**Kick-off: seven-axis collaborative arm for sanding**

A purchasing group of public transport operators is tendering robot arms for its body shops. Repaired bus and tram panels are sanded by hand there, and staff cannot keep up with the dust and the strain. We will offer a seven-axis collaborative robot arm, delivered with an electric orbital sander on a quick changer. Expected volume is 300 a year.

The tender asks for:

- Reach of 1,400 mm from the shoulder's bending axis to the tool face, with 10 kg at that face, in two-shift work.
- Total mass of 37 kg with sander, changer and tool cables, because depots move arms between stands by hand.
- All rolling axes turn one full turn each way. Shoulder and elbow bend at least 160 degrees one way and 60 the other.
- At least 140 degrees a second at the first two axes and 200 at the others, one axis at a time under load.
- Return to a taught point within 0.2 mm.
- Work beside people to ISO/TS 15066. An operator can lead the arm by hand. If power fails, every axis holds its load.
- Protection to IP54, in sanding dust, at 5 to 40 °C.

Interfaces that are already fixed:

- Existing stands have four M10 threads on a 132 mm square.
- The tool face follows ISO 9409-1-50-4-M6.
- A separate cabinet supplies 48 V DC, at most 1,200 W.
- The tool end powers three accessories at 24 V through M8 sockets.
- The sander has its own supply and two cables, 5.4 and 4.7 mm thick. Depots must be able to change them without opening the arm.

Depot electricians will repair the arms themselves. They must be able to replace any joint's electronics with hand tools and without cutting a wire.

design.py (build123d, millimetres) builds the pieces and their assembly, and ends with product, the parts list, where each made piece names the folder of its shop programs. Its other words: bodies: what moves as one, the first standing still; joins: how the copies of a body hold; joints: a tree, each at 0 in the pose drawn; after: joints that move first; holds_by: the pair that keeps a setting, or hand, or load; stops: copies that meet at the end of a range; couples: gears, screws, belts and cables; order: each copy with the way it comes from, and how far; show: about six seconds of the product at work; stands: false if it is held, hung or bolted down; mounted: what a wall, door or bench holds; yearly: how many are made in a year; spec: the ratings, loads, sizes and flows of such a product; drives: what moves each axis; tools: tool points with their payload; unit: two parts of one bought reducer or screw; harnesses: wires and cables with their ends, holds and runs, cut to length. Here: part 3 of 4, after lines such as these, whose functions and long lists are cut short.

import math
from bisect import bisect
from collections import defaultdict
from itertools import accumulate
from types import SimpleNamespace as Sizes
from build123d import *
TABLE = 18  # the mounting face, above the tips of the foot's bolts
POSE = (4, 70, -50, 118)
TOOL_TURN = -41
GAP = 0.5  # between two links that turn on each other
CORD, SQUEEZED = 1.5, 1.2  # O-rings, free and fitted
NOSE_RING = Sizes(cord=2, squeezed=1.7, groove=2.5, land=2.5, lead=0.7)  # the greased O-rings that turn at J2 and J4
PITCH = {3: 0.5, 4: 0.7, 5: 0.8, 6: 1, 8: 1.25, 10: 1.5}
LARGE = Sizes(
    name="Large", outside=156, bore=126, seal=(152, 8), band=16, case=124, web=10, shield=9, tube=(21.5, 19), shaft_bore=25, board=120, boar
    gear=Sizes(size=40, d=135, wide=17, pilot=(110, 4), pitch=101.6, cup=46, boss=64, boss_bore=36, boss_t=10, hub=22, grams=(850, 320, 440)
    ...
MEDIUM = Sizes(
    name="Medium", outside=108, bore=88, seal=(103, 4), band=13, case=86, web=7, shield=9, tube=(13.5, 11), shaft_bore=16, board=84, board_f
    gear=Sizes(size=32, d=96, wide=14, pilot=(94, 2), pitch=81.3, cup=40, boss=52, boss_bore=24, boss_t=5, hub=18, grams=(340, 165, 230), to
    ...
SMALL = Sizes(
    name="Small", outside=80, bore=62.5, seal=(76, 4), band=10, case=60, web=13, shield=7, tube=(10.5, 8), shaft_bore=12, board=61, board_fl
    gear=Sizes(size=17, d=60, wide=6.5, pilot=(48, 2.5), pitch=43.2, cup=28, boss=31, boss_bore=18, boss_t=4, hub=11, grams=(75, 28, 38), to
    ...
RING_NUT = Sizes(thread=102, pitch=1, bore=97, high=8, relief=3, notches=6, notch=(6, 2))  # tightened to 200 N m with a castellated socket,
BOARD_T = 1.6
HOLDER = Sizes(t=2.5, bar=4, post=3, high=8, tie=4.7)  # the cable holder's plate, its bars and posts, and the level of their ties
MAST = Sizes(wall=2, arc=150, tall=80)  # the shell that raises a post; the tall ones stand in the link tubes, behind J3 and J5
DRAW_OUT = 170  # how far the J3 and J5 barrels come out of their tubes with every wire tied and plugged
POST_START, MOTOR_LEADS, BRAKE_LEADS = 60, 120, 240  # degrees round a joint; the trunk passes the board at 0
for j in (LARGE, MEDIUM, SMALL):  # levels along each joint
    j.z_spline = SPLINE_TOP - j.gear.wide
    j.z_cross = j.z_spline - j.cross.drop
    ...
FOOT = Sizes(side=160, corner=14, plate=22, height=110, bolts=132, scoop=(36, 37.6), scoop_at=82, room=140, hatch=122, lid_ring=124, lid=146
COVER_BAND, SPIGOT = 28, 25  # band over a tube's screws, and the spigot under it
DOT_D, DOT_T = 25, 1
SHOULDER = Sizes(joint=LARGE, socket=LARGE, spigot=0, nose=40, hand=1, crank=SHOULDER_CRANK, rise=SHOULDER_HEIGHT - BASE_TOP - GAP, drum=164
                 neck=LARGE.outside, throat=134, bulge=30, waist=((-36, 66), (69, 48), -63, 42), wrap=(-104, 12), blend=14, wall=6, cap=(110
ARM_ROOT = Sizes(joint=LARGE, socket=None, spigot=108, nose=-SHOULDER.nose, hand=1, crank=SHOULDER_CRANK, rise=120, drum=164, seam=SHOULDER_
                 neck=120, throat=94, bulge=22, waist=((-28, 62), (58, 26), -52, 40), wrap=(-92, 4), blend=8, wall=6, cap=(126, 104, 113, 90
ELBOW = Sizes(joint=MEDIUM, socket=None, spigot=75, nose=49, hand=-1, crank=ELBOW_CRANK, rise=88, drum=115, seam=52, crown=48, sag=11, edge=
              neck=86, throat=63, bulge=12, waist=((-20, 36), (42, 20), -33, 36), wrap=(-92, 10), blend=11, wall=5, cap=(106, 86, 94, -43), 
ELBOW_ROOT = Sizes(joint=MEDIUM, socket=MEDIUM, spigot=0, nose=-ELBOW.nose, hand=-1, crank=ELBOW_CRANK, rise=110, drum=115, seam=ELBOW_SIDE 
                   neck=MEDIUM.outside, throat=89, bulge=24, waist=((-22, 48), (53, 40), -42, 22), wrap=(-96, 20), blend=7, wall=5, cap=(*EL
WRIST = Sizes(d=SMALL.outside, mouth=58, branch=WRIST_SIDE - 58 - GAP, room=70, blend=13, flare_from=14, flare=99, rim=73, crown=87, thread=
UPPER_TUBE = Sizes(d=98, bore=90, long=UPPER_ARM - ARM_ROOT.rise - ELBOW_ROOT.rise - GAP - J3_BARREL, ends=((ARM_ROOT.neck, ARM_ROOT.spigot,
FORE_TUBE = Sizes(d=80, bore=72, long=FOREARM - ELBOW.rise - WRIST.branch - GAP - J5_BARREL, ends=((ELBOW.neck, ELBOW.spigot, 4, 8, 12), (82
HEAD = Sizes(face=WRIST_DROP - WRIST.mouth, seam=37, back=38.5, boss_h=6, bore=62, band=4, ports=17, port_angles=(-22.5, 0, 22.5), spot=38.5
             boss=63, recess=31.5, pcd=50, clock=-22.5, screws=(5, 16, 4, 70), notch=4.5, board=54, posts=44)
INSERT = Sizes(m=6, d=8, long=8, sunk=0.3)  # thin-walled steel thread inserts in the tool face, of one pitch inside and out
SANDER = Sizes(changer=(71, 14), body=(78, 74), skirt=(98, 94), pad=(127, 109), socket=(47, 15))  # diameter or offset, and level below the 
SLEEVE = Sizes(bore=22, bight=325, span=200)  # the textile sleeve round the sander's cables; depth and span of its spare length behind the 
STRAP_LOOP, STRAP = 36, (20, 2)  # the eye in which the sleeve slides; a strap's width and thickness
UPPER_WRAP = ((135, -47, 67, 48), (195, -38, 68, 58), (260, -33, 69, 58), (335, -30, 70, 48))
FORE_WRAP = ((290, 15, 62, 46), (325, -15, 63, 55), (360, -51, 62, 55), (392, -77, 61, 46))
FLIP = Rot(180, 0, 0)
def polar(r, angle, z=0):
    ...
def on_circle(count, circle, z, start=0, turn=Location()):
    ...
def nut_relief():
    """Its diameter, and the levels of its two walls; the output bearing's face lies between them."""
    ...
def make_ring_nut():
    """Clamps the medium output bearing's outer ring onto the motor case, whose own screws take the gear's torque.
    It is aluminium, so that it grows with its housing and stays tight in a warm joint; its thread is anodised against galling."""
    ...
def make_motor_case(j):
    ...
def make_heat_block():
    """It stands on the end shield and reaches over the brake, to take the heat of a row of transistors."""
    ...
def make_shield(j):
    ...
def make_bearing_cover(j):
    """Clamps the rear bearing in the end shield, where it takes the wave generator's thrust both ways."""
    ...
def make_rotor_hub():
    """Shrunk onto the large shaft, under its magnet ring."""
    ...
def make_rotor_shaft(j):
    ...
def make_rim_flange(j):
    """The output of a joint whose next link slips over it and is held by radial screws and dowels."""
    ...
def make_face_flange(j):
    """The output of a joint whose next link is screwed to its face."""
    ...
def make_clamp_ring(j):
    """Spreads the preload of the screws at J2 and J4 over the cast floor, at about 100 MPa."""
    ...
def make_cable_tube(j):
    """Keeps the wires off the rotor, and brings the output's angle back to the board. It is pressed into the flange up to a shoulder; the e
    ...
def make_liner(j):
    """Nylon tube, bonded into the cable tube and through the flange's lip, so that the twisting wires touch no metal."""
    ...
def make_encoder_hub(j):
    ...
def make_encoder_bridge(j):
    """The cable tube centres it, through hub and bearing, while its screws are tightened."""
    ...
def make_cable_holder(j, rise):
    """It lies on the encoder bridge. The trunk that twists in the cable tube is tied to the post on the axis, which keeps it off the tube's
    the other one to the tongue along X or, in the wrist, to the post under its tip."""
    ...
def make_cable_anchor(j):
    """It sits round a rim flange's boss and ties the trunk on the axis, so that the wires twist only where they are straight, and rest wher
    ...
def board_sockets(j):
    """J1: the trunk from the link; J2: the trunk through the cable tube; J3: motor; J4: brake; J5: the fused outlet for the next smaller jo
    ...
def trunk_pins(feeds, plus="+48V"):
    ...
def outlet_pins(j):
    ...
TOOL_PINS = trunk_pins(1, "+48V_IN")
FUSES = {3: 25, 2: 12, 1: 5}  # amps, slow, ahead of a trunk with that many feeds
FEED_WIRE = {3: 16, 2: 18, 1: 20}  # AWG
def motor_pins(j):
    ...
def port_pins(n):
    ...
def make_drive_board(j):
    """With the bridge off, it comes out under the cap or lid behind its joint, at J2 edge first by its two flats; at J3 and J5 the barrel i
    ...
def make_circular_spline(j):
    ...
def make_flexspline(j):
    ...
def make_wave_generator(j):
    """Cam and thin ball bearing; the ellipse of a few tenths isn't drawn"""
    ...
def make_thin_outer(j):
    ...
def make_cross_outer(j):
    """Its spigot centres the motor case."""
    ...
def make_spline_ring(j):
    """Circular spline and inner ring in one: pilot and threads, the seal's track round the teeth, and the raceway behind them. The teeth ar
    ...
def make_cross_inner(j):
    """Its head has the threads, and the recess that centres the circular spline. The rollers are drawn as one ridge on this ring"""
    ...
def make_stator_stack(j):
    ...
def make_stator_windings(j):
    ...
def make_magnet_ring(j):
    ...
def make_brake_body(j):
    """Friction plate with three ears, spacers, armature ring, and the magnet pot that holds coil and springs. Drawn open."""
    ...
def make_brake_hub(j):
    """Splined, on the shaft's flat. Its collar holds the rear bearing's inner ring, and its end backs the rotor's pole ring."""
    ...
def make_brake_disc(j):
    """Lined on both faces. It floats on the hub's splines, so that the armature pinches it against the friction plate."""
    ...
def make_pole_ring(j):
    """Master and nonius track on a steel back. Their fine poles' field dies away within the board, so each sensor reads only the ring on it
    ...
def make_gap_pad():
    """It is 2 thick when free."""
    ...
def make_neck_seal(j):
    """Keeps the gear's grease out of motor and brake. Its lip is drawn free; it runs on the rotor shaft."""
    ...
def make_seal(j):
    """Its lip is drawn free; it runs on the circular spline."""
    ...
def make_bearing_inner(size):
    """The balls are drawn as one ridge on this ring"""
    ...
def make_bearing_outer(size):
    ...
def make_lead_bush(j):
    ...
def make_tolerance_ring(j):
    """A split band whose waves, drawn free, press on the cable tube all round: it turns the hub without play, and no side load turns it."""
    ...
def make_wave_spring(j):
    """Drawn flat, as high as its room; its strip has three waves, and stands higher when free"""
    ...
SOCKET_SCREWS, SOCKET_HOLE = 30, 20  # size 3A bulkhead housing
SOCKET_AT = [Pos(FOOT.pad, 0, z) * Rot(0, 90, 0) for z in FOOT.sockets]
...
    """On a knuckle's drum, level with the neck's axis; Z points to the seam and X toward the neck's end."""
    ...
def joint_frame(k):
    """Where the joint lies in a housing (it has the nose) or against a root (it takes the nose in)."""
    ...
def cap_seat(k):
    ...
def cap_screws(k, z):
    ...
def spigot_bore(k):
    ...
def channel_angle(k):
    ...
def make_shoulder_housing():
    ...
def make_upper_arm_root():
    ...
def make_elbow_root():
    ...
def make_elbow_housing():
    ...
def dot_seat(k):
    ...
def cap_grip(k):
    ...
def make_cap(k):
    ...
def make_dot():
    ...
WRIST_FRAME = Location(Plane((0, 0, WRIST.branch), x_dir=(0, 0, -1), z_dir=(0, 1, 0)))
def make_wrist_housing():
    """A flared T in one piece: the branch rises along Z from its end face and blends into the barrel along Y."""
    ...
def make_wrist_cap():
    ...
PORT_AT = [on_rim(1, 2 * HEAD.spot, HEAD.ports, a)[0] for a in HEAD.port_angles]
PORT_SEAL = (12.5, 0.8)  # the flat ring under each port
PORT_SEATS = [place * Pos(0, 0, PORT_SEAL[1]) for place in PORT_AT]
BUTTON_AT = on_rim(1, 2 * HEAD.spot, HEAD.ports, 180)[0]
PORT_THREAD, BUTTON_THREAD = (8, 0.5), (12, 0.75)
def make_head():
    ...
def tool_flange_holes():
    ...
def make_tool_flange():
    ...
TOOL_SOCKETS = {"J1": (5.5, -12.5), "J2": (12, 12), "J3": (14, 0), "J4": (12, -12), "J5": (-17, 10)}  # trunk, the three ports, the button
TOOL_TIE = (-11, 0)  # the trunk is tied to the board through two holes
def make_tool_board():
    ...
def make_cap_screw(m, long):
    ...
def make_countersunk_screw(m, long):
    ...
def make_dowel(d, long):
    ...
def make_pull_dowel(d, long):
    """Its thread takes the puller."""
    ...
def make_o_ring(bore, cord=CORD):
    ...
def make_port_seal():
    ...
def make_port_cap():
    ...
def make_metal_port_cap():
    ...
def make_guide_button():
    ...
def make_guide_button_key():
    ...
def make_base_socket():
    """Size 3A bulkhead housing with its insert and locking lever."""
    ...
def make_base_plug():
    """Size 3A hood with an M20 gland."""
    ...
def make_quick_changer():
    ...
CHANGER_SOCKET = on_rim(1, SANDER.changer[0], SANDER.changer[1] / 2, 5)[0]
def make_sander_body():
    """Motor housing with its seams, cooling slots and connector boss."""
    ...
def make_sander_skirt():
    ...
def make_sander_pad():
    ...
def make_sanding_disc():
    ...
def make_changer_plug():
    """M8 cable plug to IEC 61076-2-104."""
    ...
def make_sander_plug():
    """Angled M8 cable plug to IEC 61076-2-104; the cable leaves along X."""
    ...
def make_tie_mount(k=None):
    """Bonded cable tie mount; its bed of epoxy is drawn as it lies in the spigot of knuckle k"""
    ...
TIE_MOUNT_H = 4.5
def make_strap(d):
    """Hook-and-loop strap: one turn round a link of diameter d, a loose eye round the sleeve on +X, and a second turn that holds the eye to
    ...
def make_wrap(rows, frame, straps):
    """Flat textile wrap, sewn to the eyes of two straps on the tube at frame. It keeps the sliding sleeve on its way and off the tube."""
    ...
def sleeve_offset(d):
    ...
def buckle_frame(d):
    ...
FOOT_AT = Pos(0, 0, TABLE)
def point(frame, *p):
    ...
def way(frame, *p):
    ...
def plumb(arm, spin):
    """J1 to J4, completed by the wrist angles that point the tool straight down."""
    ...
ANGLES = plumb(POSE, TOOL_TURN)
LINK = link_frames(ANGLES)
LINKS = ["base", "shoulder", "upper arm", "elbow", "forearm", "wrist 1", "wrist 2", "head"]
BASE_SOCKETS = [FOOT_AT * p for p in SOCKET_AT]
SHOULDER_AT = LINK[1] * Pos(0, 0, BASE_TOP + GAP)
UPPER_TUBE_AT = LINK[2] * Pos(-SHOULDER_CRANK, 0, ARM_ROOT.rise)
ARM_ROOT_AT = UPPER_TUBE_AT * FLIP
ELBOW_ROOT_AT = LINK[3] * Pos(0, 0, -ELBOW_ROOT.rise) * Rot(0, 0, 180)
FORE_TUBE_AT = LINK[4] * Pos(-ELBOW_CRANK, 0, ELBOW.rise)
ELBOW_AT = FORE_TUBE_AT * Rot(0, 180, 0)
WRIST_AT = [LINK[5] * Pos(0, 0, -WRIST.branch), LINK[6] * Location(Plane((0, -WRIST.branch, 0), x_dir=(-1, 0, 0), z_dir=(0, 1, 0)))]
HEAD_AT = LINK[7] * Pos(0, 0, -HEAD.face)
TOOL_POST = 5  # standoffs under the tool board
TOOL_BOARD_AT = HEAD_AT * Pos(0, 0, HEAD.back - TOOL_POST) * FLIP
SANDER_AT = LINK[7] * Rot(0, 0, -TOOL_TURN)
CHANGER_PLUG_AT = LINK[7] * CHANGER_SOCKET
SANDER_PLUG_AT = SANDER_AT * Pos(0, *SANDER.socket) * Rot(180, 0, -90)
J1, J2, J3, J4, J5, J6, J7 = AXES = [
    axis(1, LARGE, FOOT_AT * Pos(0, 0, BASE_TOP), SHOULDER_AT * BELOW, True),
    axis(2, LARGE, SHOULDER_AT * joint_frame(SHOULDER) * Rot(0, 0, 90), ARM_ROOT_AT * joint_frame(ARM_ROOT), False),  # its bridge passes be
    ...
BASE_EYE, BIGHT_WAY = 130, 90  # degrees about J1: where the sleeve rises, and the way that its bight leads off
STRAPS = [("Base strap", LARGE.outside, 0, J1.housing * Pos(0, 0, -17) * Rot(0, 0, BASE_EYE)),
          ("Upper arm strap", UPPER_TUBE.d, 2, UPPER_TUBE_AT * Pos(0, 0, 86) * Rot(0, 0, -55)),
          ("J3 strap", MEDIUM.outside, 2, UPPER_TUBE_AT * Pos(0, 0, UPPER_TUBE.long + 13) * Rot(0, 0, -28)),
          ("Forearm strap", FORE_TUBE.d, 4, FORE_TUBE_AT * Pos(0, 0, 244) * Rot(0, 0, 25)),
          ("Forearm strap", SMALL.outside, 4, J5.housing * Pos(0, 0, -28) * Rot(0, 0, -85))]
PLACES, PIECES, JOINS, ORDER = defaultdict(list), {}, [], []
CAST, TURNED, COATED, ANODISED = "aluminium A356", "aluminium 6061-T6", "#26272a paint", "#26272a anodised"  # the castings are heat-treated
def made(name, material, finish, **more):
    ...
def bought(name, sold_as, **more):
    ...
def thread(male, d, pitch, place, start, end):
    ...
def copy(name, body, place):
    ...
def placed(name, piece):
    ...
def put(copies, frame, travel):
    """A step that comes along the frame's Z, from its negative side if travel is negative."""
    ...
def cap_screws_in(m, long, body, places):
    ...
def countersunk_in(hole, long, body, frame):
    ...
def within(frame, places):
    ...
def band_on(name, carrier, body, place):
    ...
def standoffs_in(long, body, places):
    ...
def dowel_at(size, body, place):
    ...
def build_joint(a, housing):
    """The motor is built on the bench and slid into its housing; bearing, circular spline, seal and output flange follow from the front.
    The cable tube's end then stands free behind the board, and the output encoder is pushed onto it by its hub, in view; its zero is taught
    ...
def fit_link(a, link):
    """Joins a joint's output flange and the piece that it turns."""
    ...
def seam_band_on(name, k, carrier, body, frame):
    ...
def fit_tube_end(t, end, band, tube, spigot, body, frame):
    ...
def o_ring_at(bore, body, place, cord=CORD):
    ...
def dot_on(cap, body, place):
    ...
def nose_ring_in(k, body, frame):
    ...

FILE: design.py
def close_knuckle(name, k, body, frame):
    cap = copy(made(name, TURNED, ANODISED), body, frame)
    ring = o_ring_at(round(k.cap[0] - 2 * CORD), body, frame * Pos(0, 0, cap_seat(k) - 1))
    long = cap_grip(k) + 7
    screw = bought(f"Sealing screw M3x{long}", f"self-sealing socket cap screw M3 x {long}, with a captive seal under its head", material="stainless steel 304", finish="stainless steel", grams=1,
                   threads=[thread(True, 3, PITCH[3], Pos(), 0, -long)])
    screws = [copy(screw, body, frame * p) for p in cap_screws(k, cap_seat(k) - cap_grip(k))]
    return [put([ring], frame, -15), put([cap], frame, -15), put(screws, frame, -long - 5), dot_on(cap, body, frame * Pos(0, 0, dot_seat(k)))]


def cap_thread(male, frame):
    return [thread(male, WRIST.thread, 1, frame * Pos(0, 0, -WRIST.rim), 2.5, 8)]


def nut_thread(frame):
    return [thread(False, RING_NUT.thread, RING_NUT.pitch, frame, -MEDIUM.seal[1], nut_relief()[1])]


def close_wrist(n):
    body, frame = LINKS[5 + n], WRIST_AT[n] * WRIST_FRAME
    cap = copy(made("Wrist cap", TURNED, ANODISED, threads=cap_thread(True, Pos())), body, frame)
    ring = o_ring_at(WRIST.thread - 2, body, frame * Pos(0, 0, 1.4 - WRIST.rim))
    return [{"group": f"{body} cap", "steps": [{"put": [cap]}, {"put": [ring], "in_place": "opened"}]}, put([f"@{body} cap"], frame, -20), dot_on(cap, body, frame * Pos(0, 0, DOT_T - WRIST.crown))]


foot, base_barrel = copy(made("Foot", CAST, COATED), "base", FOOT_AT), copy(made("Base barrel", TURNED, ANODISED), "base", J1.housing)
shoulder = copy(made("Shoulder housing", CAST, COATED), "shoulder", SHOULDER_AT)
arm_root, upper_tube = copy(made("Upper arm root", CAST, COATED), "upper arm", ARM_ROOT_AT), copy(made("Upper arm tube", TURNED, ANODISED), "upper arm", UPPER_TUBE_AT)
upper_barrel = copy(made("Upper arm barrel", TURNED, ANODISED, threads=nut_thread(Pos())), "upper arm", J3.housing)
elbow_root = copy(made("Elbow root", CAST, COATED), "elbow", ELBOW_ROOT_AT)
elbow, fore_tube = copy(made("Elbow housing", CAST, COATED, threads=nut_thread(joint_frame(ELBOW))), "forearm", ELBOW_AT), copy(made("Forearm tube", TURNED, ANODISED), "forearm", FORE_TUBE_AT)
fore_barrel = copy(made("Forearm barrel", TURNED, ANODISED), "forearm", J5.housing)
wrists = [copy(made("Wrist housing", CAST, COATED, threads=cap_thread(False, WRIST_FRAME)), body, place) for body, place in zip(LINKS[5:], WRIST_AT)]
head, tool_flange = copy(made("Head", TURNED, ANODISED), "head", HEAD_AT), copy(made("Tool flange", TURNED, ANODISED), "head", HEAD_AT)

tool_board = copy(made("Tool board", "FR4", "green plastic"), "head", TOOL_BOARD_AT)
LID_AT = FOOT_AT * Pos(0, 0, LID_SEAT) * FLIP
earth_screw = copy(bought("Earth screw", "ISO4762 M4x8"), "base", FOOT_AT * EARTH_AT * Pos(0, 0, EARTH_RING))

bought("Tool port", "M8 panel socket, 4 pins, with leads", material="brass C360", finish="nickel", grams=8, threads=[thread(True, *PORT_THREAD, Pos(), 0, -8), thread(False, 8, 1, Pos(), 8, 2)])
bought("Port cap", "M8 screw cap, plastic", material="PA6", finish="black plastic", grams=1, threads=[thread(True, 8, 1, Pos(), 8, 3.5)])
bought("Metal port cap", "M8 screw cap, knurled", material="brass C360", finish="nickel", grams=5, threads=[thread(True, 8, 1, Pos(), 8, 3.5)])
BUTTON = "panel push button 12 mm, momentary, 24 V 1 A, IP65, with leads"
bought("Guide button", BUTTON, material="stainless steel 304", finish="stainless steel", grams=8, threads=[thread(True, *BUTTON_THREAD, Pos(), 0, -10)])
bought("Guide button key", BUTTON, material="stainless steel 304", finish="stainless steel", grams=2)
SOCKET_NAME = "heavy-duty bulkhead housing size 3A with coded insert of 7 contacts and earth, 10 A each, gasket and locking clip"
bought("Base socket", SOCKET_NAME, material="zinc", finish="zinc steel", grams=45)
bought("Socket gasket", SOCKET_NAME, material="rubber NBR", finish="black rubber")
bought("Base plug", "heavy-duty hood size 3A with coded insert of 7 contacts and earth, 10 A each, and M20 gland", material="zinc", finish="zinc steel", grams=70)
bought("Tool flange screw", "ISO4762 M{}x{}".format(*HEAD.screws), finish="stainless steel")
bought("Thread insert", f"thin-walled thread insert M{INSERT.m} in M{INSERT.d} x {PITCH[INSERT.m]}, {INSERT.long} long", material="stainless steel 304", finish="stainless steel", grams=1.3,
       threads=[thread(male, d, PITCH[INSERT.m], Pos(), 0, -INSERT.long) for male, d in ((True, INSERT.d), (False, INSERT.m))])
bought("Foot bolt", f"ISO4762 M10x{FOOT.plate + TABLE}", finish="blackened steel")  # they go into the table
bought("Quick changer", "tool quick changer with latch clip, ISO 9409-1-50-4-M6", material=TURNED, finish="#14508c paint", grams=130, threads=[thread(False, 8, 1, CHANGER_SOCKET, 0, -7)])
SANDER_NAME = "orbital sander with brushless motor, 127 mm pad, 30 V 150 W, 10000 rpm"
bought("Sander body", SANDER_NAME, material=TURNED, finish="aluminium", grams=950, threads=[thread(False, 8, 1, Pos(0, *SANDER.socket), 0, 7)])
bought("Sander skirt", SANDER_NAME, material="PA6", finish="black plastic", grams=70)
bought("Sander pad", SANDER_NAME, material="PA6", finish="#b9b4b6 plastic", grams=160)
bought("Sanding disc", "self-adhesive sanding disc 127, grit 180", material="card", finish="#8a7f86 plastic", grams=6)
for name, form in (("Changer plug", "straight"), ("Sander plug", "angled")):
    bought(name, f"M8 cable plug, {form}, moulded on", material="PA6", finish="black plastic", grams=9, threads=[thread(True, 8, 1, Pos(), 0, -6)])
foot_bolts = [copy("Foot bolt", "base", FOOT_AT * p * Pos(0, 0, FOOT.plate)) for p in BOLT_AT]
ports = [copy("Tool port", "head", HEAD_AT * p) for p in PORT_SEATS]
for name, rubber, finish in (("Middle port seal", "FKM", "#2f8f62 rubber"), ("Port seal", "NBR", "black rubber")):
    bought(name, "flat sealing washer 8 x {} x {}, {}".format(*PORT_SEAL, rubber), material=f"rubber {rubber}", finish=finish)
port_seals = [copy(name, "head", HEAD_AT * p) for name, p in zip(("Port seal", "Middle port seal", "Port seal"), PORT_AT)]
inserts = [copy("Thread insert", "head", HEAD_AT * p * Pos(0, 0, -INSERT.sunk)) for p in tool_flange_holes()[0].places]
rating_plate = copy(bought("Rating plate", f"self-adhesive rating plate of anodised foil, {RATING_PLATE.t} thick", material="aluminium 5052-H32", finish="#3c3e42 anodised"), "base", J1.housing)
sockets, gaskets, plugs = ([copy(name, "base", p) for p in BASE_SOCKETS] for name in ("Base socket", "Socket gasket", "Base plug"))
STRAP_NAME = f"hook-and-loop cable strap {STRAP[0]} wide with a steel loop, cut to length"
straps = [copy(bought(name, STRAP_NAME, material="PA6", finish="#1c1c1e plastic"), LINKS[link], place) for name, _, link, place in STRAPS]
buckles = [copy(bought("Strap buckle", STRAP_NAME, material="mild steel S235", finish="nickel"), LINKS[link], place * buckle_frame(d)) for _, d, link, place in STRAPS]
WRAP_NAME = "flat textile cable wrap with a hook-and-loop seam, cut to length"
wraps = [copy(bought(f"{link.capitalize()} wrap", WRAP_NAME, material="fabric", finish="black fabric"), link, place) for link, place in (("upper arm", UPPER_TUBE_AT), ("forearm", FORE_TUBE_AT))]
changer, sander = copy("Quick changer", "head", LINK[7]), [copy("Sander body", "head", SANDER_AT), copy("Sander skirt", "head", SANDER_AT), copy("Sander pad", "pad", SANDER_AT)]
sanding_disc = copy("Sanding disc", "pad", SANDER_AT)
TIE_AT = {name: frame * Pos(0, -spigot_bore(k) / 2, SPIGOT - 8) * Rot(-90, 0, 0) for name, k, frame in (("upper arm", ARM_ROOT, UPPER_TUBE_AT), ("forearm", ELBOW, FORE_TUBE_AT))}
CHANNEL_AT = J4.output * Rot(0, 0, -channel_angle(ELBOW_ROOT))
TIE_AT["elbow"] = CHANNEL_AT * Pos(13.2, 0, MEDIUM.flange[3]) * Rot(0, 0, -90)
tie_mounts = {link: copy(bought(f"{link.capitalize()} tie mount", f"bonded cable tie mount 12.5 x 12.5, for the {link}", material="PA6", finish="white plastic"), link, place) for link, place in TIE_AT.items()}
# A lever latches each plug, a spring latch the sander, and hook and loop closes each strap
JOINS += [*([plug, socket, "clamp"] for plug, socket in zip(plugs, sockets)), [sander[0], changer, "clamp"], [sanding_disc, sander[2], "glue"], [rating_plate, base_barrel, "glue"],
          *([strap, link, "tie"] for strap, link in zip(straps, (base_barrel, upper_tube, upper_barrel, fore_tube, fore_barrel))), *([wraps[k // 2], strap, "sew"] for k, strap in enumerate(straps[1:]))]

ORDER += [
    {"put": [foot]},
    *(step for *socket, p in zip(sockets, gaskets, BASE_SOCKETS) for step in (put(socket, p, 20), cap_screws_in(3, 10, "base", [p * Pos(0, s * SOCKET_SCREWS / 2, 3) for s in (-1, 1)]))),
    put([earth_screw], Pos(), 15), put([base_barrel], Pos(), 20), cap_screws_in(*FOOT.joint[:2], "base", [J1.housing * p * Pos(0, 0, -base_barrel_holes()[1].sunk) for p in base_barrel_holes()[1].places]),
    *build_joint(J1, base_barrel),
    {"group": "J2 unit", "steps": [{"put": [shoulder]}, *build_joint(J2, shoulder)]}, put(["@J2 unit"], J1.output, 115), *fit_link(J1, shoulder),
    seam_band_on("Shoulder band", SHOULDER, shoulder, "shoulder", SHOULDER_AT),
    {"group": "arm root", "steps": [{"put": [arm_root]}, nose_ring_in(ARM_ROOT, "upper arm", ARM_ROOT_AT)]}, put(["@arm root"], J2.output, 70), *fit_link(J2, arm_root),
    put([tie_mounts["upper arm"]], UPPER_TUBE_AT, 20), put([upper_tube], UPPER_TUBE_AT, 35), *fit_tube_end(UPPER_TUBE, 0, "Arm root band", upper_tube, arm_root, "upper arm", UPPER_TUBE_AT),
    {"group": "J3 unit", "steps": [{"put": [upper_barrel]}, *build_joint(J3, upper_barrel)]},
    put(["@J3 unit"], UPPER_TUBE_AT, DRAW_OUT), *fit_tube_end(UPPER_TUBE, 1, "Upper arm band", upper_tube, upper_barrel, "upper arm", UPPER_TUBE_AT),
    put([elbow_root], J3.output, 50), *fit_link(J3, elbow_root), nose_ring_in(ELBOW_ROOT, "elbow", ELBOW_ROOT_AT),
    {"group": "J4 unit", "steps": [{"put": [elbow]}, *build_joint(J4, elbow), seam_band_on("Elbow seam band", ELBOW, elbow, "forearm", ELBOW_AT)]},
    put(["@J4 unit"], J4.output, -70), *fit_link(J4, elbow_root), put([tie_mounts["elbow"]], J4.output, 35),
    put([tie_mounts["forearm"]], FORE_TUBE_AT, 20), put([fore_tube], FORE_TUBE_AT, 35), *fit_tube_end(FORE_TUBE, 0, "Elbow band", fore_tube, elbow, "forearm", FORE_TUBE_AT),
    {"group": "J5 unit", "steps": [{"put": [fore_barrel]}, *build_joint(J5, fore_barrel)]},
    put(["@J5 unit"], FORE_TUBE_AT, DRAW_OUT), *fit_tube_end(FORE_TUBE, 1, "Forearm band", fore_tube, fore_barrel, "forearm", FORE_TUBE_AT),
    {"group": "J6 unit", "steps": [{"put": [wrists[0]]}, *build_joint(J6, wrists[0])]}, put(["@J6 unit"], J5.output, 30), *fit_link(J5, wrists[0]),
    {"group": "J7 unit", "steps": [{"put": [wrists[1]]}, *build_joint(J7, wrists[1])]}, put(["@J7 unit"], J6.output, 30), *fit_link(J6, wrists[1]),
    put([head], HEAD_AT, 25), *fit_link(J7, head), band_on("Head band", head, "head", HEAD_AT * Pos(0, 0, GAP)),
    *(put([piece], HEAD_AT * p, 15) for *pair, p in zip(port_seals, ports, PORT_AT) for piece in pair),
    put([copy("Guide button", "head", HEAD_AT * BUTTON_AT), copy("Guide button key", "button", HEAD_AT * BUTTON_AT)], HEAD_AT * BUTTON_AT, 15),
    {"group": "tool end", "steps": [{"put": [tool_flange]}, put(inserts, HEAD_AT, 15), standoffs_in(TOOL_POST, "head", within(HEAD_AT, tool_flange_holes()[4].places)), put([tool_board], HEAD_AT, -10),
                                    cap_screws_in(3, 5, "head", [HEAD_AT * p * Pos(0, 0, TOOL_POST + BOARD_T) for p in tool_flange_holes()[4].places])]},
    put(["@tool end"], HEAD_AT, 30), put([copy("Tool flange screw", "head", HEAD_AT * p) for p in tool_flange_holes()[2].places], HEAD_AT, 25),
    *(put([copy(name, "head", HEAD_AT * p)], HEAD_AT * p, 10) for name, p in zip(("Port cap", "Metal port cap", "Port cap"), PORT_SEATS)),
    *close_wrist(1), *close_wrist(0),
    *close_knuckle("Elbow cap", ELBOW, "forearm", ELBOW_AT * drum_frame(ELBOW)),
    *close_knuckle("Elbow cap", ELBOW, "elbow", ELBOW_ROOT_AT * drum_frame(ELBOW_ROOT) * Pos(0, 0, ELBOW.crown - ELBOW_ROOT.crown) * Rot(0, 0, ELBOW_ROOT.cap[3] - ELBOW.cap[3])),
    *close_knuckle("Arm root cap", ARM_ROOT, "upper arm", ARM_ROOT_AT * drum_frame(ARM_ROOT)),
    *close_knuckle("Shoulder cap", SHOULDER, "shoulder", SHOULDER_AT * drum_frame(SHOULDER)),
    put([o_ring_at(FOOT.lid_ring, "base", LID_AT * Pos(0, 0, -SQUEEZED / 2))], LID_AT, 10),
    put([copy(made("Foot lid", "aluminium 5052-H32", "aluminium"), "base", LID_AT)], LID_AT, 10), *countersunk_in(foot_lid_holes()[0], 8, "base", LID_AT),
    *({"put": [bolt], "path": [[0, 0, FOOT.plate + TABLE + 1], point(p, 0, 0, 0)]} for bolt, p in zip(foot_bolts, BOLT_AT)), put(plugs, SOCKET_AT[0], 30), put([rating_plate], SOCKET_AT[0], 10),
    put([dowel_at((6, 10), "head", LINK[7] * Pos(*polar(HEAD.pcd / 2, HEAD.clock, -6)))], LINK[7], 12), put([changer], LINK[7], 10),
    cap_screws_in(6, 12, "head", within(LINK[7], on_circle(4, HEAD.pcd, 5, HEAD.clock + 45))),
    put(sander, LINK[7], 12), put([sanding_disc], LINK[7], 5),
    put([copy("Changer plug", "head", CHANGER_PLUG_AT)], CHANGER_PLUG_AT, 10), put([copy("Sander plug", "head", SANDER_PLUG_AT)], SANDER_PLUG_AT, 7),
    *({"put": [strap, buckle], "in_place": "wound"} for strap, buckle in zip(straps, buckles)), {"put": wraps, "in_place": "wound"}]
JOINS += [[mount, carrier, "glue"] for carrier, mount in zip((arm_root, elbow, J4.copies["face flange"]), tie_mounts.values())]
JOINS += [[upper_tube, arm_root, "glue"], [fore_tube, elbow, "glue"]]  # retaining compound; the arm parts at the tubes' other ends

# ================================================================ wiring
# Rails, all but the sander's from the controller's cabinet through the two base sockets:
#   +48V, 25 A: drive boards J1 to J7 and the tool board in a daisy chain (Base loom, Trunk J1 to Trunk J7). The supply is extra-low voltage; its 25 A fuse,
#     short-circuit trip and braking resistor are in the cabinet. Wherever the wire gets thinner there is a fuse: 12 A on the board of J2, 5 A on that of J4,
#     1 A on the tool board and 0.5 A for each brake. The controller shares out the 1200 W, so rated torque and top speed meet only for the second that a stroke lasts.
#   CAN: a twisted pair from board to board, screened outside the arm, which ends in 120 ohms on the tool board.
#   PE: from the power socket to its own screw in the foot.
#   STOP_A and STOP_B, 24 V, 20 mA, from the stop buttons' safety relay: A switches every board's 12 V gate supply and its brake's coil, B its gate drivers and the PWM timer's break input.
#   +12V, +5V and +3V3: made on each drive board. +24V, 0.6 A: made on the tool board for the three ports (Port 1 to Port 3).
#   +30V, 5 A: the sander's own supply, by the yellow cable in the sleeve; the grey one brings 24 V and RS-485 to the changer.
# Each motor hangs on socket J3 of its joint's board (23, 14.4 or 3.1 A, and 52, 20 or 7 A for two seconds), each brake on J4, which closes it when the power or STOP_A goes.
# Both encoders of a joint are chips on its board, one on each side. The guide button is read on J5 of the tool board.
COLOURS = {"+48V": "red", "GND": "black", "CAN_H": "yellow", "CAN_L": "green", "STOP_A": "orange", "STOP_B": "violet", "U": "brown", "V": "grey", "W": "blue"}
PHASE_WIRE = {"Large": (14, 11.5), "Medium": (18, 7.2), "Small": (22, 3.1)}  # AWG, amps a wire
MICRO_FIT = {"amps": 8.5}  # its contacts for AWG18
PLUG_TOP = {"Large": 27, "Medium": 19, "Small": 17}  # above the board's underside
CUT = {"Large motor": [95], "Medium motor": [77], "Small motor": [75], "Large brake": [70], "Medium brake": [57], "Small brake": [50], "Base power": [60], "Base data": [80], "Base loom": [60], "Earth": [75],
       "Trunk J1": [65, 256, 72, 75], "Trunk J2": [65, 370, 520, 55], "Trunk J3": [125, 249, 103, 170, 39], "Trunk J4": [65, 135, 530, 42],
       "Trunk J5": [115, 215, 54, 60], "Trunk J6": [52, 153, 54, 60], "Trunk J7": [52, 173, 27],
       "Port 1": [45], "Port 2": [45], "Port 3": [45], "Button": [45], "Power cable": [200], "Data cable": [215],
       "Sleeve": [2780], "Changer cable": [332], "Sander cable": [135]}  # free lengths


def run(name, *stops):
    """Ends, holds and lists of points in turn, with the harness's free lengths between them."""
    lengths, via = iter(CUT[name]), []
    for stop in stops[:-1]:
        via += [stop, next(lengths)] if isinstance(stop, str) else stop
    return [*via, stops[-1]]


def socket_on(a, ref, **more):
    return {"board": a.copies["drive board"], "ref": ref, **more}


def over_board(a, ref, share, above, toward=(0, 0, 0)):
    """A point above the plugs, that share of the way from a socket toward another place on the board."""
    x, y, _ = (p + (q - p) * share for p, q in zip(board_sockets(a.size)[ref], toward))
    return point(a.board_at, x, y, PLUG_TOP[a.size.name] + above)


def motor_leads(a):
    j, name, (awg, amps) = a.size, f"{a.name} motor leads", PHASE_WIRE[a.size.name]
    notch, contacts = j.board / 2 - 0.3 * j.leads[1], MICRO_FIT if j is MEDIUM else {}
    root, hole = (point(a.housing, *polar(j.leads[0] / 2, MOTOR_LEADS, z)) for z in (j.z_stack - j.motor.stack - j.motor.wind, j.z_brake - 4))
    return {"name": name, "after": a.copies["drive board"],
            "ends": {"motor": {"on": a.copies["stator windings"], "by": "lead", "at": root, "out": way(a.housing, 0, 0, -1), "pitch": 0.5}, "board": socket_on(a, "J3", fitted_in_place=True, **contacts)},
            "runs": [run(f"{j.name} motor", "motor", [hole, point(a.board_at, notch, 0, 1), point(a.board_at, notch + 1, 0, 12), over_board(a, "J3", 0.5, 8, (notch, 0, 0))], "board")],
            "wires": [[net, f"motor.{k}", f"board.{k}", f"AWG{awg} PTFE flex {COLOURS[net]}", amps] for k, net in enumerate(motor_pins(j), 1)]}


def brake_leads(a):
    j, notch = a.size, polar(a.size.board / 2 - 1, MOTOR_LEADS - BRAKE_LEADS)
    return {"name": f"{a.name} brake leads", "after": a.copies["drive board"],
            "ends": {"coil": {"on": a.copies["brake body"], "by": "lead", "at": point(a.housing, *polar(j.brake.d / 2, BRAKE_LEADS, j.z_brake - j.brake.long + 3)), "out": way(a.housing, *polar(1, BRAKE_LEADS))},
                     "board": socket_on(a, "J4")},
            "runs": [run(f"{j.name} brake", "coil", [point(a.board_at, *notch), over_board(a, "J4", 0.4, 16 - PLUG_TOP[j.name], notch)], "board")],
            "wires": [[net, f"coil.{k}", f"board.{k}", f"AWG26 PTFE flex {colour}", round(j.brake.watts / 48, 2)] for k, net, colour in ((1, "+48V_BRAKE", "red"), (2, "BRAKE", "white"))]}


def through(a):
    """Along the cable tube, and out at the output flange."""
    return in_frame(a.housing, (0, 0, a.size.z_shield), (0, 0, a.size.flange[3]))


def to_axis(a, ref):
    """Up beside the mast, if there is one, and over to the post."""
    bend = a.mast + (12 if a.size is LARGE else 7)
    return [over_board(a, ref, 0, bend - 8)] * bool(a.mast) + [over_board(a, ref, 0.5, bend)]


def service_loop(t, frame):
    """A turn and three quarters against a link tube's wall, from its tie mount to the next joint. It pulls straight as the barrel is drawn out."""
    first, last = SPIGOT + 30, t.long - 85
    return in_frame(frame, *(polar(t.bore / 2 - 4, -90 - 45 * k, first + (last - first) * k / 14) for k in range(15)))


def from_tongue(a, ref):
    """Round the post on the axis."""
    j = a.size
    return [point(a.board_at, *polar(0.2 * j.board, 170, PLUG_TOP[j.name] + 5)), over_board(a, ref, 0.3, 8)]


def past_wrist_motor(a):
    return in_frame(a.housing, (32.5, 0, -WRIST.mouth - 6), (32.5, 0, SMALL.z_brake - 6), (29.5, 0, SMALL.z_board))


def from_rim(a):
    return [over_board(a, "J1", 0.5, 13, polar(SMALL.board / 2, MOTOR_LEADS))]


def trunk_wires(ends):
    """ends: name and pins at both ends. The feeds are sized for the fuse ahead of them."""
    wires = []
    for net in trunk_pins(1):
        pairs = list(zip(*([(on, f"{name}.{k}") for k, on in enumerate(nets, 1) if on.startswith(net)] for name, nets in ends)))
        for (first, p), (second, q) in pairs:
            awg, amps = (FEED_WIRE[len(pairs)], round(FUSES[len(pairs)] / len(pairs), 1)) if net in ("+48V", "GND") else (24, 0.05)
            wires.append([net if first == second else f"{first}>{second}", p, q, f"AWG{awg} PTFE flex {'twisted pair ' * net.startswith('CAN')}{COLOURS[net]}", amps])
    return wires


def trunk(a, start, *between, end, braided=()):
    """Between its two sockets come lists of points and holds in turn. Along an axis the wires lie loose between two ties, to bear the twist; where they rest on a link they have a braid."""
    name, ways, holds = f"Trunk {a.name}", between[::2], {f"t{k}": hold for k, hold in enumerate(between[1::2], 1)}
    stops = ["a", *holds, "b"]
    runs = [[first, long, *points, second] for first, long, points, second in zip(stops, CUT[name], ways, stops[1:])]
    return {"name": name, "after": a.copies["last screw"], "ends": {"a": start[0], "b": end[0]}, "holds": holds,
            "runs": [{"via": via, "cover": "braid"} if k in braided else via for k, via in enumerate(runs)], "wires": trunk_wires((("a", start[1]), ("b", end[1])))}


def trunk_end(a, ref, **more):
    """The contacts of a trunk's first end are threaded through the cable tube, and then pushed into their housing."""
    pins = outlet_pins(a.size) if ref == "J5" else trunk_pins(a.size.feeds)
    return socket_on(a, ref, fitted_in_place=ref != "J1", keyed="both trunk sockets of a board are wired alike", **(MICRO_FIT if pins.count("GND") == 2 else {}), **more), pins


def tie(piece, frame, at, along, after):
    return {"tie": piece, "at": point(frame, *at), "along": way(frame, *along), "after": after}


def axis_tie(a, after=None):
    return tie(a.copies[a.holder], a.holder_at, (0, 0, a.mast + HOLDER.tie), (0, 0, -1), after or a.copies["last screw"])


def anchor_tie(a):
    return tie(a.copies["cable anchor"], a.anchor_at, (0, 0, a.size.masts[1] + HOLDER.tie), (0, 0, 1), a.copies["last screw"])


def tongue_tie(a, after=None):
    return tie(a.copies[a.holder], a.holder_at, (a.size.tongue - HOLDER.post - 2.5, 0, HOLDER.t + a.size.trunk / 2), (-1, 0, 0), after or a.copies["last screw"])


def rim_tie(a):
    return tie(a.copies[a.holder], a.holder_at, (a.size.tongue + a.size.trunk / 2, 0, HOLDER.t - HOLDER.tie - 1), (0, 0, 1), f"@{a.name} unit")


def mount_tie(link, j):
    return tie(tie_mounts[link], TIE_AT[link], (0, 0, TIE_MOUNT_H + j.trunk / 2), (0, -1, 0), tie_mounts[link])


def head_leads(name, piece, place, deep, ref, nets):
    x, y = TOOL_SOCKETS[ref]
    return {"name": name, "after": piece, "ends": {"unit": {"on": piece, "by": "lead", "at": point(HEAD_AT * place, 0, 0, -deep), "out": way(HEAD_AT * place, 0, 0, -1)}, "board": {"board": tool_board, "ref": ref, "keyed": "numbered"}},
            "runs": [run(name, "unit", [], "board")],
            "wires": [[net, f"unit.{k}", f"board.{k}", f"AWG28 PTFE flex {colour}", 0.2] for k, (net, colour) in enumerate(zip(nets, ("brown", "white", "blue", "black")), 1)]}


def robot_cable(name, n, kind, amps):
    x, z = FOOT.pad + 69, FOOT.sockets[n]
    return {"name": name, "ends": {"hood": {"on": sockets[n], "drawn": plugs[n], "by": "heavy-duty", "amps": 10, "at": point(FOOT_AT, x, 0, z), "out": [1, 0, 0]},
                                   "cabinet": {"by": "open", "at": point(FOOT_AT, x + 48 + 15 * n, -150, 7), "out": [0, 1, 0]}},
            "runs": [run(name, "hood", on_link(0, (x + 42 + 8 * n, -35, 0.55 * z)), "cabinet")], "cables": [{"kind": kind, "d": 13, "from": "hood", "to": "cabinet", "amps": amps}]}


def on_link(n, *points):
    return [point(LINK[n], *p) for p in points]


def in_frame(frame, *points):
    return [point(frame, *p) for p in points]


# No strap grips the sander's sleeve: it slides through their eyes and the two wraps. What a joint winds up comes from a bight that hangs over the stand's edge behind the foot,
# whose weight draws it back
EYES = [in_frame(place, *((sleeve_offset(d), 0, z) for z in (-STRAP[0], 0, STRAP[0]))) for _, d, _, place in STRAPS]
BIGHT_AT = FOOT_AT * Rot(0, 0, BASE_EYE) * Pos(sleeve_offset(LARGE.outside), 0) * Rot(0, 0, BIGHT_WAY - BASE_EYE) * Pos(SLEEVE.bore, 0) * Rot(90, 0, 0)
BIGHT = in_frame(BIGHT_AT * Pos(SLEEVE.span / 2, SLEEVE.span / 2 - SLEEVE.bight), *(polar(SLEEVE.span / 2, -45 * k) for k in range(5)))
IN_WRAPS = [in_frame(frame, *(polar(r, angle, z) for z, angle, r, _ in rows)) for frame, rows in ((UPPER_TUBE_AT, UPPER_WRAP), (FORE_TUBE_AT, FORE_WRAP))]
SLEEVE_WAY = [*BIGHT, point(BIGHT_AT, 0, 2 * FOOT.plate, 0), *EYES[0], *on_link(0, (-78, 66, 275), (-84, 40, 357), (-38, 16, 428)), *on_link(1, (51, 8, 449)), *on_link(2, (-62, -92, 107)), *EYES[1], *IN_WRAPS[0], *EYES[2],
              *on_link(2, (42, -62, 590)), *on_link(4, (40, 45, 225)), *EYES[3], *IN_WRAPS[1], *EYES[4], *on_link(4, (-57, -58, 555), (-97, -43, 558)), *on_link(6, (39, -55, -40), (63, -26, -8), (67, 25, 27))]
HARNESSES = [
    {"name": "Sander sleeve",
     "ends": {"supply": {"by": "open", "at": point(BIGHT_AT, SLEEVE.span, 0, 0), "out": [0, 0, -1]},
              "changer": {"on": changer, "drawn": "Changer plug-1", "by": "M8 8", "at": point(CHANGER_PLUG_AT, 0, 0, 28), "out": way(CHANGER_PLUG_AT, 0, 0, 1)},
              "sander": {"on": sander[0], "drawn": "Sander plug-1", "by": "M8 4", "at": point(SANDER_PLUG_AT, 20, 0, 16), "out": way(SANDER_PLUG_AT, 1, 0, 0)}},
     "holds": {"cuff": {"at": point(LINK[6], 18, 108, 80), "along": way(LINK[6], 0, 0.8, 0.6)}},
     "runs": [{"via": run("Sleeve", "supply", SLEEVE_WAY, "cuff"), "cover": f"sleeve {SLEEVE.bore}"},  # where it hangs free it is drawn round
              run("Changer cable", "cuff", in_frame(SANDER_AT, (11, 116, -1), (-22, 88, 19), (-53, 4, 8), (-45, -70, 0)), "changer"),
              run("Sander cable", "cuff", in_frame(SANDER_AT, (39, 133, -7), (16, 110, 4)), "sander")],
     "cables": [{"kind": "8x0.14 grey robot cable", "d": 5.4, "from": "supply", "to": "changer", "amps": 0.5}, {"kind": "4x0.34 yellow robot cable", "d": 4.7, "from": "supply", "to": "sander", "amps": 2.5}]},
    *(leads(a) for a in AXES for leads in (motor_leads, brake_leads)),
    {"name": "Base loom", "after": J1.copies["last screw"],
     "ends": {**{name: {"on": socket, "by": "solder", "at": point(p, 0, 0, 0), "out": [-1, 0, 0], "row": [0, 1, 0], "pitch": 2.5, "after": socket} for name, socket, p in zip(("power", "data"), sockets, BASE_SOCKETS)},
              "pe": {"on": earth_screw, "by": "ring M4", "at": point(FOOT_AT * EARTH_AT, 0, 0, 0), "out": way(EARTH_AT, -0.3, -1, 0), "row": [0, 0, 1], "after": earth_screw}, "b": trunk_end(J1, "J1")[0]},
     "holds": {"y": {"at": point(FOOT_AT, 38, -32, 24), "along": [-0.85, -0.4, -0.3]}},
     "runs": [run("Base power", "power", on_link(0, (56, -8, 40)), "y"), run("Base data", "data", on_link(0, (62, -2, 68), (54, -18, 40)), "y"), run("Base loom", "y", on_link(0, (10, -41, 26)), "b"),
              run("Earth", "power", on_link(0, (58, 8, 42), (50, 27, 24)), "pe")],
     "wires": [*trunk_wires((("power", ["+48V"] * 3 + ["GND"] * 3), ("b", trunk_pins(3)))), *trunk_wires((("data", ["CAN_H", "CAN_L", "STOP_A", "STOP_B"]), ("b", trunk_pins(3)))),
               ["PE", "power.7", "pe.1", "AWG16 PTFE flex green-yellow"]]},
    trunk(J1, trunk_end(J1, "J2"), to_axis(J1, "J2"), axis_tie(J1), [], anchor_tie(J1), in_frame(SHOULDER_AT, (-3, -9, 124), (2, -26, 140)), tongue_tie(J2, "@J2 unit"), from_tongue(J2, "J1"),
          end=trunk_end(J2, "J1", after="@J2 unit"), braided=[2]),
    trunk(J2, trunk_end(J2, "J5"), to_axis(J2, "J5"), axis_tie(J2), [*through(J2), *in_frame(ARM_ROOT_AT, (55, -25, 110), (32, -22, 70), (5, 20, 20))], mount_tie("upper arm", MEDIUM),
          service_loop(UPPER_TUBE, UPPER_TUBE_AT), tongue_tie(J3), from_tongue(J3, "J1"), end=trunk_end(J3, "J1"), braided=[2]),
    trunk(J3, trunk_end(J3, "J2"), to_axis(J3, "J2"), axis_tie(J3), [], anchor_tie(J3), [*in_frame(ELBOW_ROOT_AT, (-4, -8, 55), (-16, -32, 66)), *in_frame(CHANNEL_AT, (36, 0, 27))], mount_tie("elbow", MEDIUM),
          through(J4)[::-1], axis_tie(J4, "@J4 unit"), to_axis(J4, "J2"), end=trunk_end(J4, "J2", after="@J4 unit"), braided=[2]),
    trunk(J4, trunk_end(J4, "J5"), from_tongue(J4, "J5")[::-1], tongue_tie(J4), [*in_frame(J4.housing, (41, 0, -124), (52, 0, -117)), *in_frame(ELBOW_AT, (-18, -8, 40), (0, -20, 5))],
          mount_tie("forearm", SMALL), service_loop(FORE_TUBE, FORE_TUBE_AT), tongue_tie(J5), from_tongue(J5, "J1"), end=trunk_end(J5, "J1"), braided=[1, 2]),
    *(trunk(a, trunk_end(a, "J2"), to_axis(a, "J2"), axis_tie(a), [], anchor_tie(a), past_wrist_motor(b), rim_tie(b), from_rim(b), end=trunk_end(b, "J1", after=f"@{b.name} unit"), braided=[2])
      for a, b in ((J5, J6), (J6, J7))),
    trunk(J7, trunk_end(J7, "J2", after="@tool end"), to_axis(J7, "J2"), axis_tie(J7, "@tool end"), through(J7), tie(tool_board, TOOL_BOARD_AT, (*TOOL_TIE, BOARD_T + SMALL.trunk / 2), (-1, 0, 0), tool_board),
          in_frame(TOOL_BOARD_AT, (-22, -6, 5)), end=({"board": tool_board, "ref": "J1"}, TOOL_PINS)),
    *(head_leads(f"Port {n + 1}", ports[n], PORT_SEATS[n], 8, f"J{n + 2}", port_pins(n + 1)) for n in range(3)),
    head_leads("Button", "Guide button-1", BUTTON_AT, 10, "J5", ["GUIDE", "GND"]),
    robot_cable("Power cable", 0, "7x2.5 cable", 8.3), robot_cable("Data cable", 1, "8x0.5 screened twisted pair cable", 0.1),
]

# ================================================================ at work
# J1 to J4 and seconds for a sanding pass with the pad flat on the work: a stroke outward, a step aside, a stroke back, lift off and return.
PASS = [((4, 67.8, -46, 109.2), 0.5), ((2.8, 67.5, -42, 98.5), 0.5), ((2, 68.2, -38, 88.7), 0.5), ((8.7, 63.3, -30, 92.2), 0.8), ((9.9, 59.6, -32, 106.3), 0.5),
        ((11.1, 57.5, -34, 118.6), 0.5), ((11.8, 57.2, -36, 128.9), 0.5), ((-20, 40, -38, 125), 1.2), (POSE, 1.3)]
SHOW = [{"move": {**{a.name: round(q - drawn, 1) for a, q, drawn in zip(AXES, plumb(arm, TOOL_TURN + arm[0] - POSE[0] + arm[2] - POSE[2]), ANGLES)}, "pad": 1080 * k}, "seconds": seconds, "steady": seconds < 1}
        for k, (arm, seconds) in enumerate(PASS, 1)]
RATINGS = {"Large": (320, 730, 163), "Medium": (140, 200, 225), "Small": (31, 70, 225)}  # N m rated, N m at the peak, degrees a second; none is more than its gear's or its motor's

if __name__ == "__main__":
    assembly = Compound(children=[
        *placed("Arm root band", make_band(UPPER_TUBE.ends[0][0], COVER_BAND)),  # Arm root band
        *placed("Arm root cap", make_cap(ARM_ROOT)),  # Arm root cap
        *placed("Base barrel", make_base_barrel()),  # Base barrel
        *placed("Dot", make_dot()),  # Dot
        *placed("Elbow band", make_band(FORE_TUBE.ends[0][0], COVER_BAND)),  # Elbow band
        *placed("Elbow cap", make_cap(ELBOW)),  # Elbow cap
        *placed("Elbow housing", make_elbow_housing()),  # Elbow housing
        *placed("Elbow root", make_elbow_root()),  # Elbow root
        *placed("Elbow seam band", make_band(ELBOW.drum, ELBOW.band)),  # Elbow seam band
        *placed("Foot", make_foot()),  # Foot
        *placed("Foot lid", make_foot_lid()),  # Foot lid
        *placed("Forearm band", make_band(FORE_TUBE.ends[1][0], COVER_BAND)),  # Forearm band
        *placed("Forearm barrel", make_forearm_barrel()),  # Forearm barrel
        *placed("Forearm tube", make_forearm_tube()),  # Forearm tube
        *placed("Head", make_head()),  # Head
        *placed("Head band", make_band(WRIST.d, HEAD.band)),  # Head band
        *placed("Heat block", make_heat_block()),  # Heat block
        *placed("Large bearing cover", make_bearing_cover(LARGE)),  # Large bearing cover
        *placed("Large cable anchor", make_cable_anchor(LARGE)),  # Large cable anchor
        *placed("Large cable holder", make_cable_holder(LARGE, LARGE.masts[0])),  # Large cable holder
        *placed("Large cable tube", make_cable_tube(LARGE)),  # Large cable tube
        *placed("Large clamp ring", make_clamp_ring(LARGE)),  # Large clamp ring
        *placed("Large drive board", make_drive_board(LARGE)),  # Large drive board
        *placed("Large encoder bridge", make_encoder_bridge(LARGE)),  # Large encoder bridge
        *placed("Large encoder hub", make_encoder_hub(LARGE)),  # Large encoder hub
        *placed("Large end shield", make_shield(LARGE)),  # Large end shield
        *placed("Large face flange", make_face_flange(LARGE)),  # Large face flange
        *placed("Large liner", make_liner(LARGE)),  # Large liner
        *placed("Large motor case", make_motor_case(LARGE)),  # Large motor case
        *placed("Large rim flange", make_rim_flange(LARGE)),  # Large rim flange
        *placed("Large rotor hub", make_rotor_hub()),  # Large rotor hub
        *placed("Large rotor shaft", make_rotor_shaft(LARGE)),  # Large rotor shaft
        *placed("Large seam band", make_band(LARGE.outside, LARGE.band)),  # Large seam band
        *placed("Medium bearing cover", make_bearing_cover(MEDIUM)),  # Medium bearing cover
        *placed("Medium cable anchor", make_cable_anchor(MEDIUM)),  # Medium cable anchor
        *placed("Medium cable holder", make_cable_holder(MEDIUM, MEDIUM.masts[0])),  # Medium cable holder
        *placed("Medium cable tube", make_cable_tube(MEDIUM)),  # Medium cable tube
        *placed("Medium clamp ring", make_clamp_ring(MEDIUM)),  # Medium clamp ring
        *placed("Medium drive board", make_drive_board(MEDIUM)),  # Medium drive board
        *placed("Medium encoder bridge", make_encoder_bridge(MEDIUM)),  # Medium encoder bridge
        *placed("Medium encoder hub", make_encoder_hub(MEDIUM)),  # Medium encoder hub
        *placed("Medium end shield", make_shield(MEDIUM)),  # Medium end shield
        *placed("Medium face flange", make_face_flange(MEDIUM)),  # Medium face flange
        *placed("Medium liner", make_liner(MEDIUM)),  # Medium liner
        *placed("Medium motor case", make_motor_case(MEDIUM)),  # Medium motor case
        *placed("Medium rim flange", make_rim_flange(MEDIUM)),  # Medium rim flange
        *placed("Medium ring nut", make_ring_nut()),  # Medium ring nut
        *placed("Medium rotor shaft", make_rotor_shaft(MEDIUM)),  # Medium rotor shaft
        *placed("Medium seam band", make_band(MEDIUM.outside, MEDIUM.band)),  # Medium seam band
        *placed("Medium tall cable holder", make_cable_holder(MEDIUM, MAST.tall)),  # Medium tall cable holder
        *placed("Shoulder band", make_band(SHOULDER.drum, SHOULDER.band)),  # Shoulder band
        *placed("Shoulder cap", make_cap(SHOULDER)),  # Shoulder cap
        *placed("Shoulder housing", make_shoulder_housing()),  # Shoulder housing
        *placed("Small bearing cover", make_bearing_cover(SMALL)),  # Small bearing cover
        *placed("Small cable anchor", make_cable_anchor(SMALL)),  # Small cable anchor
        *placed("Small cable holder", make_cable_holder(SMALL, SMALL.masts[0])),  # Small cable holder
        *placed("Small cable tube", make_cable_tube(SMALL)),  # Small cable tube
        *placed("Small drive board", make_drive_board(SMALL)),  # Small drive board
        *placed("Small encoder bridge", make_encoder_bridge(SMALL)),  # Small encoder bridge
        *placed("Small encoder hub", make_encoder_hub(SMALL)),  # Small encoder hub
        *placed("Small end shield", make_shield(SMALL)),  # Small end shield
        *placed("Small face flange", make_face_flange(SMALL)),  # Small face flange
        *placed("Small liner", make_liner(SMALL)),  # Small liner
        *placed("Small motor case", make_motor_case(SMALL)),  # Small motor case
        *placed("Small rim flange", make_rim_flange(SMALL)),  # Small rim flange
        *placed("Small rotor shaft", make_rotor_shaft(SMALL)),  # Small rotor shaft
        *placed("Small seam band", make_band(SMALL.outside, SMALL.band)),  # Small seam band
        *placed("Small tall cable holder", make_cable_holder(SMALL, MAST.tall)),  # Small tall cable holder
        *placed("Tool board", make_tool_board()),  # Tool board
        *placed("Tool flange", make_tool_flange()),  # Tool flange
        *placed("Upper arm band", make_band(UPPER_TUBE.ends[1][0], COVER_BAND)),  # Upper arm band
        *placed("Upper arm barrel", make_upper_arm_barrel()),  # Upper arm barrel
        *placed("Upper arm root", make_upper_arm_root()),  # Upper arm root
        *placed("Upper arm tube", make_upper_arm_tube()),  # Upper arm tube
        *placed("Wrist cap", make_wrist_cap()),  # Wrist cap
        *placed("Wrist housing", make_wrist_housing()),  # Wrist housing
        *placed("Ball bearing 15 inner ring", make_bearing_inner(SMALL.front)),  # Ball bearing 15 inner ring
        *placed("Ball bearing 15 outer ring", make_bearing_outer(SMALL.front)),  # Ball bearing 15 outer ring
        *placed("Ball bearing 17 inner ring", make_bearing_inner(SMALL.rear)),  # Ball bearing 17 inner ring
        *placed("Ball bearing 17 outer ring", make_bearing_outer(SMALL.rear)),  # Ball bearing 17 outer ring
        *placed("Ball bearing 20 inner ring", make_bearing_inner(MEDIUM.front)),  # Ball bearing 20 inner ring
        *placed("Ball bearing 20 outer ring", make_bearing_outer(MEDIUM.front)),  # Ball bearing 20 outer ring
        *placed("Ball bearing 25 inner ring", make_bearing_inner(MEDIUM.rear)),  # Ball bearing 25 inner ring
        *placed("Ball bearing 25 outer ring", make_bearing_outer(MEDIUM.rear)),  # Ball bearing 25 outer ring
        *placed("Ball bearing 30 inner ring", make_bearing_inner(LARGE.front)),  # Ball bearing 30 inner ring
        *placed("Ball bearing 30 outer ring", make_bearing_outer(LARGE.front)),  # Ball bearing 30 outer ring
        *placed("Ball bearing 40 inner ring", make_bearing_inner(LARGE.rear)),  # Ball bearing 40 inner ring
        *placed("Ball bearing 40 outer ring", make_bearing_outer(LARGE.rear)),  # Ball bearing 40 outer ring
        *placed("Base plug", make_base_plug()),  # Base plug
        *placed("Base socket", make_base_socket()),  # Base socket
        *placed("Base strap", make_strap(LARGE.outside)),  # Base strap
        *placed("Cap screw M3x5", make_cap_screw(3, 5)),  # Cap screw M3x5
        *placed("Cap screw M3x8", make_cap_screw(3, 8)),  # Cap screw M3x8
        *placed("Cap screw M3x10", make_cap_screw(3, 10)),  # Cap screw M3x10
        *placed("Cap screw M3x14", make_cap_screw(3, 14)),  # Cap screw M3x14
        *placed("Cap screw M3x20", make_cap_screw(3, 20)),  # Cap screw M3x20
        *placed("Cap screw M3x25", make_cap_screw(3, 25)),  # Cap screw M3x25
        *placed("Cap screw M4x10", make_cap_screw(4, 10)),  # Cap screw M4x10
        *placed("Cap screw M4x30", make_cap_screw(4, 30)),  # Cap screw M4x30
        *placed("Cap screw M5x12", make_cap_screw(5, 12)),  # Cap screw M5x12
        *placed("Cap screw M5x20", make_cap_screw(5, 20)),  # Cap screw M5x20
        *placed("Cap screw M6x12", make_cap_screw(6, 12)),  # Cap screw M6x12
        *placed("Cap screw M6x20", make_cap_screw(6, 20)),  # Cap screw M6x20
        *placed("Cap screw M6x30", make_cap_screw(6, 30)),  # Cap screw M6x30
        *placed("Cap screw M8x30", make_cap_screw(8, 30)),  # Cap screw M8x30
        *placed("Changer plug", make_changer_plug()),  # Changer plug
        *placed("Countersunk screw M3x8", make_countersunk_screw(3, 8)),  # Countersunk screw M3x8
        *placed("Countersunk screw M3x10", make_countersunk_screw(3, 10)),  # Countersunk screw M3x10
        *placed("Countersunk screw M4x8", make_countersunk_screw(4, 8)),  # Countersunk screw M4x8
        *placed("Countersunk screw M4x12", make_countersunk_screw(4, 12)),  # Countersunk screw M4x12
        *placed("Countersunk screw M5x10", make_countersunk_screw(5, 10)),  # Countersunk screw M5x10
        *placed("Countersunk screw M5x16", make_countersunk_screw(5, 16)),  # Countersunk screw M5x16
        *placed("Dowel 3x8", make_dowel(3, 8)),  # Dowel 3x8
        *placed("Dowel 4x12", make_dowel(4, 12)),  # Dowel 4x12
        *placed("Dowel 6x10", make_dowel(6, 10)),  # Dowel 6x10
        *placed("Dowel 6x20", make_dowel(6, 20)),  # Dowel 6x20
        *placed("Earth screw", make_cap_screw(4, 8)),  # Earth screw
        *placed("Elbow tie mount", make_tie_mount()),  # Elbow tie mount
        *placed("Foot bolt", make_cap_screw(10, FOOT.plate + TABLE)),  # Foot bolt
        *placed("Forearm strap", make_strap(FORE_TUBE.d)),  # Forearm strap
        *placed("Forearm tie mount", make_tie_mount(ELBOW)),  # Forearm tie mount
        *placed("Forearm wrap", make_wrap(FORE_WRAP, FORE_TUBE_AT, STRAPS[3:])),  # Forearm wrap
        *placed("Gap pad", make_gap_pad()),  # Gap pad
        *placed("Guide button", make_guide_button()),  # Guide button
        *placed("Guide button key", make_guide_button_key()),  # Guide button key
        *placed("J3 strap", make_strap(MEDIUM.outside)),  # J3 strap
        *placed("Large brake body", make_brake_body(LARGE)),  # Large brake body
        *placed("Large brake disc", make_brake_disc(LARGE)),  # Large brake disc
        *placed("Large brake hub", make_brake_hub(LARGE)),  # Large brake hub
        *placed("Large circular spline", make_circular_spline(LARGE)),  # Large circular spline
        *placed("Large encoder bearing inner ring", make_bearing_inner(LARGE.tail)),  # Large encoder bearing inner ring
        *placed("Large encoder bearing outer ring", make_bearing_outer(LARGE.tail)),  # Large encoder bearing outer ring
        *placed("Large flexspline", make_flexspline(LARGE)),  # Large flexspline
        *placed("Large lead bush", make_lead_bush(LARGE)),  # Large lead bush
        *placed("Large lip seal", make_seal(LARGE)),  # Large lip seal
        *placed("Large magnet ring", make_magnet_ring(LARGE)),  # Large magnet ring
        *placed("Large neck seal", make_neck_seal(LARGE)),  # Large neck seal
        *placed("Large output bearing inner ring", make_cross_inner(LARGE)),  # Large output bearing inner ring
        *placed("Large output bearing outer ring", make_cross_outer(LARGE)),  # Large output bearing outer ring
        *placed("Large pole ring", make_pole_ring(LARGE)),  # Large pole ring
        *placed("Large stator stack", make_stator_stack(LARGE)),  # Large stator stack
        *placed("Large stator windings", make_stator_windings(LARGE)),  # Large stator windings
        *placed("Large tolerance ring", make_tolerance_ring(LARGE)),  # Large tolerance ring
        *placed("Large wave generator", make_wave_generator(LARGE)),  # Large wave generator
        *placed("Large wave spring", make_wave_spring(LARGE)),  # Large wave spring
        *placed("Medium brake body", make_brake_body(MEDIUM)),  # Medium brake body
        *placed("Medium brake disc", make_brake_disc(MEDIUM)),  # Medium brake disc
        *placed("Medium brake hub", make_brake_hub(MEDIUM)),  # Medium brake hub
        *placed("Medium circular spline", make_spline_ring(MEDIUM)),  # Medium circular spline
        *placed("Medium encoder bearing inner ring", make_bearing_inner(MEDIUM.tail)),  # Medium encoder bearing inner ring
        *placed("Medium encoder bearing outer ring", make_bearing_outer(MEDIUM.tail)),  # Medium encoder bearing outer ring
        *placed("Medium flexspline", make_flexspline(MEDIUM)),  # Medium flexspline
        *placed("Medium lead bush", make_lead_bush(MEDIUM)),  # Medium lead bush
        *placed("Medium lip seal", make_seal(MEDIUM)),  # Medium lip seal
        *placed("Medium magnet ring", make_magnet_ring(MEDIUM)),  # Medium magnet ring
        *placed("Medium neck seal", make_neck_seal(MEDIUM)),  # Medium neck seal
        *placed("Medium output bearing outer ring", make_thin_outer(MEDIUM)),  # Medium output bearing outer ring
        *placed("Medium pole ring", make_pole_ring(MEDIUM)),  # Medium pole ring
        *placed("Medium stator stack", make_stator_stack(MEDIUM)),  # Medium stator stack
        *placed("Medium stator windings", make_stator_windings(MEDIUM)),  # Medium stator windings
        *placed("Medium tolerance ring", make_tolerance_ring(MEDIUM)),  # Medium tolerance ring
        *placed("Medium wave generator", make_wave_generator(MEDIUM)),  # Medium wave generator
        *placed("Medium wave spring", make_wave_spring(MEDIUM)),  # Medium wave spring
        *placed("Metal port cap", make_metal_port_cap()),  # Metal port cap
        *placed("Middle port seal", make_port_seal()),  # Middle port seal
        *placed("O-ring 86", make_o_ring(86)),  # O-ring 86
        *placed("O-ring 103", make_o_ring(103)),  # O-ring 103
        *placed("O-ring 107", make_o_ring(107)),  # O-ring 107
        *placed("O-ring 107x2", make_o_ring(107, NOSE_RING.cord)),  # O-ring 107x2
        *placed("O-ring 123", make_o_ring(123)),  # O-ring 123
        *placed("O-ring 124", make_o_ring(124)),  # O-ring 124
        *placed("O-ring 155x2", make_o_ring(155, NOSE_RING.cord)),  # O-ring 155x2
        *placed("Port cap", make_port_cap()),  # Port cap
        *placed("Port seal", make_port_seal()),  # Port seal
        *placed("Pull dowel 4x8", make_pull_dowel(4, 8)),  # Pull dowel 4x8
        *placed("Pull dowel 5x8", make_pull_dowel(5, 8)),  # Pull dowel 5x8
        *placed("Pull dowel 5x12", make_pull_dowel(5, 12)),  # Pull dowel 5x12
        *placed("Pull dowel 6x10", make_pull_dowel(6, 10)),  # Pull dowel 6x10
        *placed("Pull dowel 6x16", make_pull_dowel(6, 16)),  # Pull dowel 6x16
        *placed("Quick changer", make_quick_changer()),  # Quick changer
        *placed("Rating plate", make_rating_plate()),  # Rating plate
        *placed("Sander body", make_sander_body()),  # Sander body
        *placed("Sander pad", make_sander_pad()),  # Sander pad
        *placed("Sander plug", make_sander_plug()),  # Sander plug
        *placed("Sander skirt", make_sander_skirt()),  # Sander skirt
        *placed("Sanding disc", make_sanding_disc()),  # Sanding disc
        *placed("Sealing screw M3x10", make_cap_screw(3, 10)),  # Sealing screw M3x10
        *placed("Sealing screw M3x12", make_cap_screw(3, 12)),  # Sealing screw M3x12
